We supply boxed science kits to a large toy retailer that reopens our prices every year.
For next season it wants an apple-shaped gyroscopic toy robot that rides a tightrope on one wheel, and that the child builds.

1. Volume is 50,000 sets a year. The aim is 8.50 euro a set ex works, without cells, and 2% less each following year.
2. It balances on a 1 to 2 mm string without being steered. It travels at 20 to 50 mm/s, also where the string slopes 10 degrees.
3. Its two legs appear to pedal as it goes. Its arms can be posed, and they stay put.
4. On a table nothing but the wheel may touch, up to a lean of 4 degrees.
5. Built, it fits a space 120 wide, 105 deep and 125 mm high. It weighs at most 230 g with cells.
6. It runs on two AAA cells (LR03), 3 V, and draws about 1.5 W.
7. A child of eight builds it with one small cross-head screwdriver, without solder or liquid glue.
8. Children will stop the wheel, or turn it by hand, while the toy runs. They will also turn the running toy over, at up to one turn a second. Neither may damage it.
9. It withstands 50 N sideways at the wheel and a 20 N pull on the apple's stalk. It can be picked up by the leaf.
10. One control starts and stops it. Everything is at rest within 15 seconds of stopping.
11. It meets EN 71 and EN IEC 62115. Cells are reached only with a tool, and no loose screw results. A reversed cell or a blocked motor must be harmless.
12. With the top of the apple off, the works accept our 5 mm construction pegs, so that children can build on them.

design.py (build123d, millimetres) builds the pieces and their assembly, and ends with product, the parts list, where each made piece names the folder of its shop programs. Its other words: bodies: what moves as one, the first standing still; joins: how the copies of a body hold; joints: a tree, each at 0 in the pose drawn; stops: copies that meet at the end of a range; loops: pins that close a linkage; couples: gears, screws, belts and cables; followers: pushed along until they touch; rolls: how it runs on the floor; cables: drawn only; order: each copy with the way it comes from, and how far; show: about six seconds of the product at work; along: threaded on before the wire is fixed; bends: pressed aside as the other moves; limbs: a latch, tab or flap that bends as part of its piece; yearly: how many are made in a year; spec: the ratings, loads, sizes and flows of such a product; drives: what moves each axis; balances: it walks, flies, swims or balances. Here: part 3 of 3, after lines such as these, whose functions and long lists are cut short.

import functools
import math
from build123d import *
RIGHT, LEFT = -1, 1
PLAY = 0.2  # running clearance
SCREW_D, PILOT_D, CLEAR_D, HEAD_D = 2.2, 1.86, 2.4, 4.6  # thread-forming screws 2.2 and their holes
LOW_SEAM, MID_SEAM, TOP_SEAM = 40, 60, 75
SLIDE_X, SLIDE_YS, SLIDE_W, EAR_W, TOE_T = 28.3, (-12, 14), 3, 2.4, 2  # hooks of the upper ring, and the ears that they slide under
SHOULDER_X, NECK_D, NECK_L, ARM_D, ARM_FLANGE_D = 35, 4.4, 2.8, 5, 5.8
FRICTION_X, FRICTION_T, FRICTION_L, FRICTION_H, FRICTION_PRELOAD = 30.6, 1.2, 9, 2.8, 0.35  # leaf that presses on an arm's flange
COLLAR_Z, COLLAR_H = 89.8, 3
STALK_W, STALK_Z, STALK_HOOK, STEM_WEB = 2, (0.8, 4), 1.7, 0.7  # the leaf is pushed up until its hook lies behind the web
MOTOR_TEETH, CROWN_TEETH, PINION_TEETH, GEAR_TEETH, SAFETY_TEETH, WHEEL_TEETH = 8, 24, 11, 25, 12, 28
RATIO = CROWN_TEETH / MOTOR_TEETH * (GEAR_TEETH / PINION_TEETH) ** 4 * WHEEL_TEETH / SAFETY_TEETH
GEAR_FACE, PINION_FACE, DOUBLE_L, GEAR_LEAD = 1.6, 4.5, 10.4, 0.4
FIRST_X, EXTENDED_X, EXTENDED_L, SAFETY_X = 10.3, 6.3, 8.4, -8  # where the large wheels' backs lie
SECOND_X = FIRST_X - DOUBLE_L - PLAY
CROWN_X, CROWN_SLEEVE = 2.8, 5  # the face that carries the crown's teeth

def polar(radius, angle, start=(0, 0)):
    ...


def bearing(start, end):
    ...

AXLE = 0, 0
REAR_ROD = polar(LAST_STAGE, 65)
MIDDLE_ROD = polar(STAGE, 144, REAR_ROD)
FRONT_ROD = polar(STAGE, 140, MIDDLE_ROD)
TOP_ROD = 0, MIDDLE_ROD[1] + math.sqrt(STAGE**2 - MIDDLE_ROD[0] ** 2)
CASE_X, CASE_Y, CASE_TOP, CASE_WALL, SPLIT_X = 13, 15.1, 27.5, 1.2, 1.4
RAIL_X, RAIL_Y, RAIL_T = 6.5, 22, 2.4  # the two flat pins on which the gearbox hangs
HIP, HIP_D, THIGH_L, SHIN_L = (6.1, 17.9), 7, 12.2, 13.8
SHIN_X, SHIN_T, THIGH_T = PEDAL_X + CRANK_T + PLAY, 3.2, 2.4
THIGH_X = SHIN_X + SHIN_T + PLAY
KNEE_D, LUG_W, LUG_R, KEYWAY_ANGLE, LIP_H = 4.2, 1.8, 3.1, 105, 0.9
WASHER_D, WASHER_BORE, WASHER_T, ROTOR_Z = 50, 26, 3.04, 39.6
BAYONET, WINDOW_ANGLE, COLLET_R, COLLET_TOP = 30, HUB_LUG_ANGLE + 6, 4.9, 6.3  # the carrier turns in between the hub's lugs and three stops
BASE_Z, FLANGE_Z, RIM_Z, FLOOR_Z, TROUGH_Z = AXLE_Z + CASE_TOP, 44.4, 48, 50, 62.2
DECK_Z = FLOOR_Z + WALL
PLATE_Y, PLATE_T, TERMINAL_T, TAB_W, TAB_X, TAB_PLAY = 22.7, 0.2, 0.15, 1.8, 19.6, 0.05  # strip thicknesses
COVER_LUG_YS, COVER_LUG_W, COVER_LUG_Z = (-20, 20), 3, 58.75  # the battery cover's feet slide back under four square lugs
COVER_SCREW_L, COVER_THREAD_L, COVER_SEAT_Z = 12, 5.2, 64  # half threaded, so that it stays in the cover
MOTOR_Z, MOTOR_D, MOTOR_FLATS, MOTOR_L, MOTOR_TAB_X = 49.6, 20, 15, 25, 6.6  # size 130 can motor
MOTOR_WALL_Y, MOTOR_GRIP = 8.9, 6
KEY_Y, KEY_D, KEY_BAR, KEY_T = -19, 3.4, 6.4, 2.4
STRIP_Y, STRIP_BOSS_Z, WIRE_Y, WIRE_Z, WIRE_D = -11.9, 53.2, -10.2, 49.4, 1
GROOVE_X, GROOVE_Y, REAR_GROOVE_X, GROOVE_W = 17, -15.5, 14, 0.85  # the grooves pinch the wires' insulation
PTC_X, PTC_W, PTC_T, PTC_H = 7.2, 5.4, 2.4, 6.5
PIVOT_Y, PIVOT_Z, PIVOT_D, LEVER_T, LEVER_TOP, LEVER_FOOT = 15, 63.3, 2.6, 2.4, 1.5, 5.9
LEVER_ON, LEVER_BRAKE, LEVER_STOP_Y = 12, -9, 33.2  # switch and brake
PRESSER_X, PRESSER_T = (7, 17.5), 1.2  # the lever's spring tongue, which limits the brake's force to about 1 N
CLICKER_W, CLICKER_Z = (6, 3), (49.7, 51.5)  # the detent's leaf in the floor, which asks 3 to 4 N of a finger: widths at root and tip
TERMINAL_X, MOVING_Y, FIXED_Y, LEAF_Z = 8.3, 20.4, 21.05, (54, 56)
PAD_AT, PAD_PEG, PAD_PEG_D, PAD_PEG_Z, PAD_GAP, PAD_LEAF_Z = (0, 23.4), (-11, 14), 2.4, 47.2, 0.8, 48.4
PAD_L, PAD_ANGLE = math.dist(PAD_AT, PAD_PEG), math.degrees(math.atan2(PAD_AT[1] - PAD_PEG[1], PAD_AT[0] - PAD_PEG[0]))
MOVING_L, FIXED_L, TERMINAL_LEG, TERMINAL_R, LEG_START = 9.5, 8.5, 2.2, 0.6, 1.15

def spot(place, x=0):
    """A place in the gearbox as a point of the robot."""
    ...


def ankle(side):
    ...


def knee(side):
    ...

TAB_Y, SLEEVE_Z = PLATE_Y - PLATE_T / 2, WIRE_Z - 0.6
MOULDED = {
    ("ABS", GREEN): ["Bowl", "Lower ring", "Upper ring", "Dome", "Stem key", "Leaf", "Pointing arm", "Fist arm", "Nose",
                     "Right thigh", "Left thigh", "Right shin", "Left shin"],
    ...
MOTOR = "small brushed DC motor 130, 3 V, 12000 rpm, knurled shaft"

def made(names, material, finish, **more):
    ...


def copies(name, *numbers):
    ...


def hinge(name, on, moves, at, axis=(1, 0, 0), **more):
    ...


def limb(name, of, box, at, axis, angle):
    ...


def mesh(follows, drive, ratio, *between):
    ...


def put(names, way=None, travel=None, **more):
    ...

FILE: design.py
def leg_steps(side, name):
    """The thigh goes over the knee's lug and is turned to lock; then the leg is pushed on to hip and crank."""
    unlock = (bearing(knee(side), ankle(side)) - bearing(HIP, knee(side)) + KEYWAY_ANGLE) % 360
    twist = {"at": spot(knee(side)), "axis": PORT, "angle": unlock}
    steps = [put(f"{name.title()} shin-1"), put(f"{name.title()} thigh-1", [side, 0, 0], 10, turn=twist)]
    return [{"group": f"{name} leg", "steps": steps}, put(f"@{name} leg", [side, 0, 0], 12)]


def wire(colour, *points):
    return {"d": WIRE_D, "finish": f"{colour} plastic", "through": [["frame", at, way] for at, way in points]}


def front_run(side):
    """From under the wire cover, along its groove, to the front plate's tab."""
    return [((side * 12, WIRE_Y, WIRE_Z), [side, 0, 0]), ((side * GROOVE_X, GROOVE_Y, WIRE_Z), FORWARD), ((side * TAB_X, PLATE_T - PLATE_Y, WIRE_Z), FORWARD)]


def rear_run(side, y):
    """From a switch terminal's tab, along its groove, to the rear plate's."""
    points = (TERMINAL_X + TAB_W / 2, y + TERMINAL_T / 2), (REAR_GROOVE_X, (y + PLATE_Y) / 2), (TAB_X - TAB_W / 2, TAB_Y)
    return [((side * across_x, along_y, WIRE_Z), [side, 0, 0]) for across_x, along_y in points]


UP, DOWN, FORWARD, PORT, STARBOARD = [0, 0, 1], [0, 0, -1], [0, -1, 0], [1, 0, 0], [-1, 0, 0]
HANDS = {RIGHT: "right", LEFT: "left"}
CONTACTS = ["Plus plate-2", "Minus plate-2", "Minus plate-1", "Plus plate-1", "Moving terminal-1", "Fixed terminal-1"]
SLEEVES = copies("Plate sleeve", 1, 2, 3, 4) + copies("Terminal sleeve", 1, 2)
LEAD_Z, BEND, SLIDE = MOTOR_Z + MOTOR_L + 2, 3.2, EAR_W + 1.2

product = {
    "name": "Apple gyrobot",
    "yearly": 50000,
    "pieces": {
        **{name: piece for kind, names in MOULDED.items() for name, piece in made(names, *kind).items()},
        **made(["Flywheel washer"], "mild steel S235", "zinc steel"),
        **made(["Plus plate"], "spring steel", "nickel"),
        **made(["Minus plate"], "spring steel", "nickel", flexible=True),
        **made(["Moving terminal", "Fixed terminal"], "spring steel", "nickel", flexible=True),
        **made(["Eye sticker"], "PVC", "white plastic", flexible=True),
        **made(["Mouth sticker"], "PVC", "#231418 plastic", flexible=True),
        "Motor": {"bought": MOTOR, "material": "steel", "finish": "zinc steel", "grams": 16.6},
        "Motor shaft": {"bought": MOTOR, "material": "steel", "finish": "steel", "grams": 0.27},
        "PTC fuse": {"bought": "PTC resettable fuse 6 V, 0.75 A hold, 1.3 A trip", "material": "epoxy", "finish": "yellow plastic", "grams": 0.2},
        "Cell": {"bought": "CELL AAA", "grams": 11.5},
        "Gear rod": {"bought": "steel toy axle 1.5 x 26, length within 0.1", "material": "steel", "finish": "steel", "grams": 0.36},
        "Screw": {"bought": "TAPPING 2.2x6.5"},
        "Cover screw": {"bought": "half-threaded captive tapping screw 2.2 x 12, pan head", "material": "steel", "finish": "zinc steel", "grams": 0.4,
                        "threads": [{"male": True, "d": SCREW_D, "pitch": -0.8, "from": [0, 0, COVER_THREAD_L - COVER_SCREW_L], "to": [0, 0, -COVER_SCREW_L]}]},
        "Plate sleeve": {"bought": "silicone tube 1 x 2, 3 long", "material": "silicone", "finish": "white plastic", "grams": 0.01},
        "Terminal sleeve": {"bought": "silicone tube 1 x 2, 2 long", "material": "silicone", "finish": "white plastic", "grams": 0.01},
    },
    "balances": True,
    "bodies": {
        "frame": ["Battery box-1"],
        "flywheel": ["Motor shaft-1", "Motor hub-1", "Flywheel carrier-1", *copies("Flywheel washer", 1, 2), "Clamp plate-1", *copies("Screw", 1, 2, 3)],
        "crown gear": ["Crown gear-1"],
        "first gear": ["Double gear-1"],
        "extended gear": ["Extended gear-1"],
        "second gear": ["Double gear-2"],
        "safety gear": ["Outer safety gear-1", "Inner safety gear-1"],
        "wheel": ["Geared wheel half-1", "Plain wheel half-1", "Right pedal shaft-1", "Left pedal shaft-1"],
        **{f"{name} {link}": [f"{name.title()} {link}-1"] for name in HANDS.values() for link in ("thigh", "shin")},
        "right arm": ["Pointing arm-1"],
        "left arm": ["Fist arm-1"],
        "lever": ["Switch lever-1"],
    },
    "joins": [
        ["Base-1", "Battery box-1", "snap"],
        ["Motor cover-1", "Battery box-1", "snap"],
        *[[name, f"{hand} gearbox half-1", "snap"] for hand in ("Right", "Left") for name in ("Bowl-1", f"{hand} thigh-1")],
        ["Upper ring-1", "Battery cover-1", "snap"],
        ["Cover key-1", "Battery box-1", "snap"],
        ["Stem key-1", "Stem-1", "snap"],
        *[[name, "Battery box-1", "press"] for name in ("Brake pad-1", "Motor-1", *CONTACTS)],
        ["PTC fuse-1", "Battery box-1", "rests"],  # its two leads keep it in its pocket
        *[[sleeve, tab, "press"] for sleeve, tab in zip(SLEEVES, CONTACTS)],  # stretched over the tab and the wire's end
        ["Motor hub-1", "Motor shaft-1", "press"],
        *[[name, "Flywheel carrier-1", "press"] for name in ("Motor hub-1", *copies("Flywheel washer", 1, 2))],
        ["Left pedal shaft-1", "Right pedal shaft-1", "press"],
        ["Lower ring-1", "Bowl-1", "press"],
        ["Dome-1", "Upper ring-1", "press"],
        ["Leaf-1", "Stem-1", "snap"],  # it hooks behind the stem's web, and the dome's collar keeps it there
        *[["Nose-1", ring, "press"] for ring in ("Lower ring-1", "Upper ring-1")],
        *[[eye, "Spectacles-1", "glue"] for eye in copies("Eye sticker", 1, 2)],
        ["Mouth sticker-1", "Lower ring-1", "glue"],
    ],
    "joints": [
        hinge("wheel", "frame", "wheel", spot(AXLE)),
        hinge("safety gear", "frame", "safety gear", spot(REAR_ROD)),
        hinge("second gear", "frame", "second gear", spot(MIDDLE_ROD, SECOND_X - DOUBLE_L / 2)),
        hinge("extended gear", "frame", "extended gear", spot(FRONT_ROD)),
        hinge("first gear", "frame", "first gear", spot(MIDDLE_ROD, FIRST_X - DOUBLE_L / 2)),
        hinge("crown gear", "frame", "crown gear", spot(TOP_ROD, CROWN_X)),
        hinge("flywheel", "frame", "flywheel", [0, 0, MOTOR_Z], axis=[0, 0, 1]),
        *[hinge(f"{name} hip", "frame", f"{name} thigh", spot(HIP, side * THIGH_X)) for side, name in HANDS.items()],
        *[hinge(f"{name} knee", f"{name} thigh", f"{name} shin", spot(knee(side), side * THIGH_X)) for side, name in HANDS.items()],
        hinge("right shoulder", "frame", "right arm", [-SHOULDER_X, 0, LOW_SEAM], holds_by=["Pointing arm-1", "right friction leaf"]),
        hinge("left shoulder", "frame", "left arm", [SHOULDER_X, 0, LOW_SEAM], range=[-135, 125], holds_by=["Fist arm-1", "left friction leaf"]),
        hinge("switch", "frame", "lever", [0, PIVOT_Y, PIVOT_Z], range=[LEVER_BRAKE, LEVER_ON], holds_by=["detent leaf", "Switch lever-1"]),
    ],
    "loops": [{"between": [f"{name} shin", "wheel"], "at": spot(ankle(side), side * SHIN_X), "axis": [1, 0, 0]} for side, name in HANDS.items()],

    "couples": [
        mesh("safety gear", "wheel", WHEEL_TEETH / SAFETY_TEETH, "Inner safety gear-1", "Geared wheel half-1"),
        mesh("second gear", "safety gear", GEAR_TEETH / PINION_TEETH, "Double gear-2", "Outer safety gear-1"),
        mesh("extended gear", "second gear", GEAR_TEETH / PINION_TEETH, "Extended gear-1", "Double gear-2"),
        mesh("first gear", "extended gear", GEAR_TEETH / PINION_TEETH, "Double gear-1", "Extended gear-1"),
        mesh("crown gear", "first gear", GEAR_TEETH / PINION_TEETH, "Crown gear-1", "Double gear-1"),
        mesh("flywheel", "crown gear", CROWN_TEETH / MOTOR_TEETH, "Motor hub-1", "Crown gear-1"),
    ],
    "limbs": [
        limb("brake leaf", "Brake pad-1", [[2.4, -3, -4], [PAD_L + 3, 3, 9]],
             [*polar(2.4, PAD_ANGLE, PAD_PEG), PAD_LEAF_Z + 0.45], [*polar(1, PAD_ANGLE + 90), 0], 3.3),
        limb("brake tongue", "Switch lever-1", [[PRESSER_X[0] - 0.5, -LEVER_FOOT - 0.5, -2], [PRESSER_X[1] - 0.6, PRESSER_T - LEVER_FOOT + 0.5, 2]],
             [0, PIVOT_Y + PRESSER_X[1] - 0.6, PIVOT_Z - LEVER_FOOT + PRESSER_T / 2], STARBOARD, 8),
        limb("contact leaf", "Moving terminal-1", [[-MOVING_L - 1, 0.5, -1], [-TAB_W / 2 - 0.1, 6, 1]],
             [TERMINAL_X - TAB_W / 2 - 0.1, MOVING_Y + TERMINAL_T / 2, sum(LEAF_Z) / 2], DOWN, 8),
        limb("detent leaf", "Battery box-1",
             [[-CLICKER_W[0] / 2 - PLAY, MOTOR_WALL_Y + 0.1, FLOOR_Z - 0.5], [CLICKER_W[0] / 2 + PLAY, FIXED_Y - 0.3, LEAF_Z[0]]],
             [0, MOTOR_WALL_Y + 0.1, sum(CLICKER_Z) / 2], STARBOARD, 5),
        *[limb(f"{name} friction leaf", "Lower ring-1",
               [[side * 30.2 - 1.2, -2, LOW_SEAM - 1], [side * 30.2 + 1.2, FRICTION_L - 0.1, LOW_SEAM + FRICTION_H + 0.1]],
               [side * (FRICTION_X - FRICTION_T / 2), FRICTION_L - 0.1, LOW_SEAM + FRICTION_H / 2], [0, 0, -side], 3) for side, name in HANDS.items()],
    ],
    "followers": [
        {"joint": "brake leaf", "between": ["brake leaf", "brake tongue"], "toward": -1},
        {"joint": "brake tongue", "between": ["brake tongue", "brake leaf"], "toward": -1},
        {"joint": "contact leaf", "between": ["contact leaf", "Switch lever-1"], "toward": -1},
        {"joint": "detent leaf", "between": ["detent leaf", "Switch lever-1"], "toward": -1},
        {"joint": "right friction leaf", "between": ["right friction leaf", "Pointing arm-1"], "toward": -1},
        {"joint": "left friction leaf", "between": ["left friction leaf", "Fist arm-1"], "toward": -1},
    ],
    "bends": [["Fixed terminal-1", "contact leaf"]],
    "stops": [
        {"joint": "switch", "at": LEVER_ON, "between": ["Switch lever-1", "Motor cover-1"]},
        {"joint": "switch", "at": LEVER_BRAKE, "between": ["Switch lever-1", "Battery box-1"]},
    ],
    "rolls": {"along": [0, -1, 0], "wheels": [["wheel", "Plain wheel half-1", "Geared wheel half-1"]], "driven_by": "wheel"},
    # The motor gives 0.7 mN m at 9000 rpm, and six meshes pass about half of what the flywheel's drag leaves.
    # The safety gear slips at the peak, and at 0.05 N m when a hand turns the wheel ahead; a string that sags 10 degrees asks for 0.004 N m.
    "drives": [{"joint": "wheel", "by": ["Motor-1", "Motor shaft-1"], "rated": 0.02, "peak": 0.035, "speed": round(9000 * 6 / RATIO)}],
    # One rail: 3 V from two AAA cells in series, 0.5 A running and 1.5 A at the start or stalled, which trips the PTC; in 1 mm wire (26 AWG).
    # Right cell + -> red lead -> motor -> black lead with the PTC -> left cell -; left cell + -> red wire -> moving terminal;
    # fixed terminal -> black wire -> right cell -. The lever is switch, stop and brake; there is no board, encoder or sensor.
    "cables": [
        wire("red", ((-MOTOR_TAB_X, -1, LEAD_Z), FORWARD), ((-MOTOR_TAB_X, WIRE_Y + BEND, LEAD_Z), FORWARD), ((-MOTOR_TAB_X, WIRE_Y, LEAD_Z - BEND), DOWN),
             ((-MOTOR_TAB_X, WIRE_Y, WIRE_Z + BEND), DOWN), ((-MOTOR_TAB_X - BEND, WIRE_Y, WIRE_Z), [-1, 0, 0]), *front_run(RIGHT)),
        wire("black", ((MOTOR_TAB_X, -1, LEAD_Z), FORWARD), ((MOTOR_TAB_X, WIRE_Y + BEND, LEAD_Z), FORWARD), ((MOTOR_TAB_X, WIRE_Y, LEAD_Z - BEND), DOWN),
             ((PTC_X, WIRE_Y, DECK_Z + PTC_H + 2.5), DOWN)),
        wire("black", ((PTC_X + 0.25, WIRE_Y, WIRE_Z), [1, 0, 0]), *front_run(LEFT)),
        wire("red", *rear_run(LEFT, MOVING_Y)),
        wire("black", *rear_run(RIGHT, FIXED_Y)),
    ],
    "order": [
        put("Battery box-1"),
        put("Brake pad-1", DOWN, 15),
        {"group": "motor", "steps": [put(["Motor-1", "Motor shaft-1"]), put("Motor hub-1", DOWN, 10)]},
        put("@motor", UP, 35),
        put("PTC fuse-1", UP, 16),
        put(CONTACTS, UP, 20),
        put(SLEEVES, DOWN, 6),
        put("Wire cover-1", DOWN, 10),
        put("Screw-6", UP, 16),
        put("Switch lever-1", UP, 15),
        put("Motor cover-1", UP, 32),
        put("Cover key-1", UP, 25, turn={"at": [0, KEY_Y, FLOOR_Z], "axis": UP, "angle": -90}),
        put("Flywheel carrier-1", DOWN, 16, turn={"at": [0, 0, ROTOR_Z], "axis": UP, "angle": BAYONET}),
        put("Flywheel washer-2", DOWN, 16),
        put("Flywheel washer-1", DOWN, 14),
        put("Clamp plate-1", DOWN, 12),
        put(copies("Screw", 1, 2, 3), DOWN, 12),
        put(copies("Cell", 1, 2), UP, 15),
        put("Battery cover-1", None, path=[[0, -COVER_LUG_W - 0.3, 0], [0, 0, 28]]),
        put("Cover screw-1", UP, 15),
        {"group": "gearbox", "steps": [
            put("Right gearbox half-1"),
            put(copies("Gear rod", 1, 2, 3, 4), PORT, 30),
            *[put(gear, PORT, 30) for gear in ("Outer safety gear-1", "Inner safety gear-1", "Double gear-2", "Crown gear-1", "Extended gear-1", "Double gear-1")],
            put("Base-1", None, path=[[RAIL_X + SPLIT_X, 0, 0], [0, 0, 12]]),
            put("Left gearbox half-1", PORT, 32),
            put(copies("Screw", 4, 5), PORT, 22),
            put("Geared wheel half-1", [0, -REAR_ROD[0], -REAR_ROD[1]], 20),
            put("Plain wheel half-1", DOWN, 16),
            put("Right pedal shaft-1", STARBOARD, 32),
            put("Left pedal shaft-1", PORT, 18),
        ]},
        put("@gearbox", DOWN, 25),
        *[step for side, name in HANDS.items() for step in leg_steps(side, name)],
        {"group": "lower shell", "steps": [put("Bowl-1"), put(["Pointing arm-1", "Fist arm-1"], UP, 10), put("Lower ring-1", UP, 35)]},
        put("@lower shell", DOWN, 75),
        {"group": "upper shell", "steps": [
            {"group": "stalk", "steps": [put("Stem-1"), put("Leaf-1", None, path=[[0, 0, -STALK_HOOK], [-8, 0, 0]])]},
            put("Dome-1"),
            put("@stalk", UP, 12),
            put("Stem key-1", DOWN, 20, turn={"at": [0, 0, COLLAR_Z], "axis": UP, "angle": -90}),
            put("Upper ring-1", DOWN, 10),
        ]},
        put("@upper shell", None, path=[[0, -SLIDE, 0], [0, 0, 30]]),
        put("Spectacles-1", FORWARD, 12),
        put("Nose-1", FORWARD, 8),
        put([*copies("Eye sticker", 1, 2), "Mouth sticker-1"], FORWARD, 15),
    ],
    "show": [
        {"move": {"switch": LEVER_ON}, "seconds": 0.6},
        {"move": {"wheel": 1080}, "seconds": 3.8, "steady": True},
        {"move": {"switch": LEVER_BRAKE}, "seconds": 0.6},
        {"move": {"switch": 0, "right shoulder": 40, "left shoulder": -60}, "seconds": 1},
    ],
    "spec": {"grams": 200, "volts": 3, "watts": 1.5, "size": [105, 94, 110]},
}
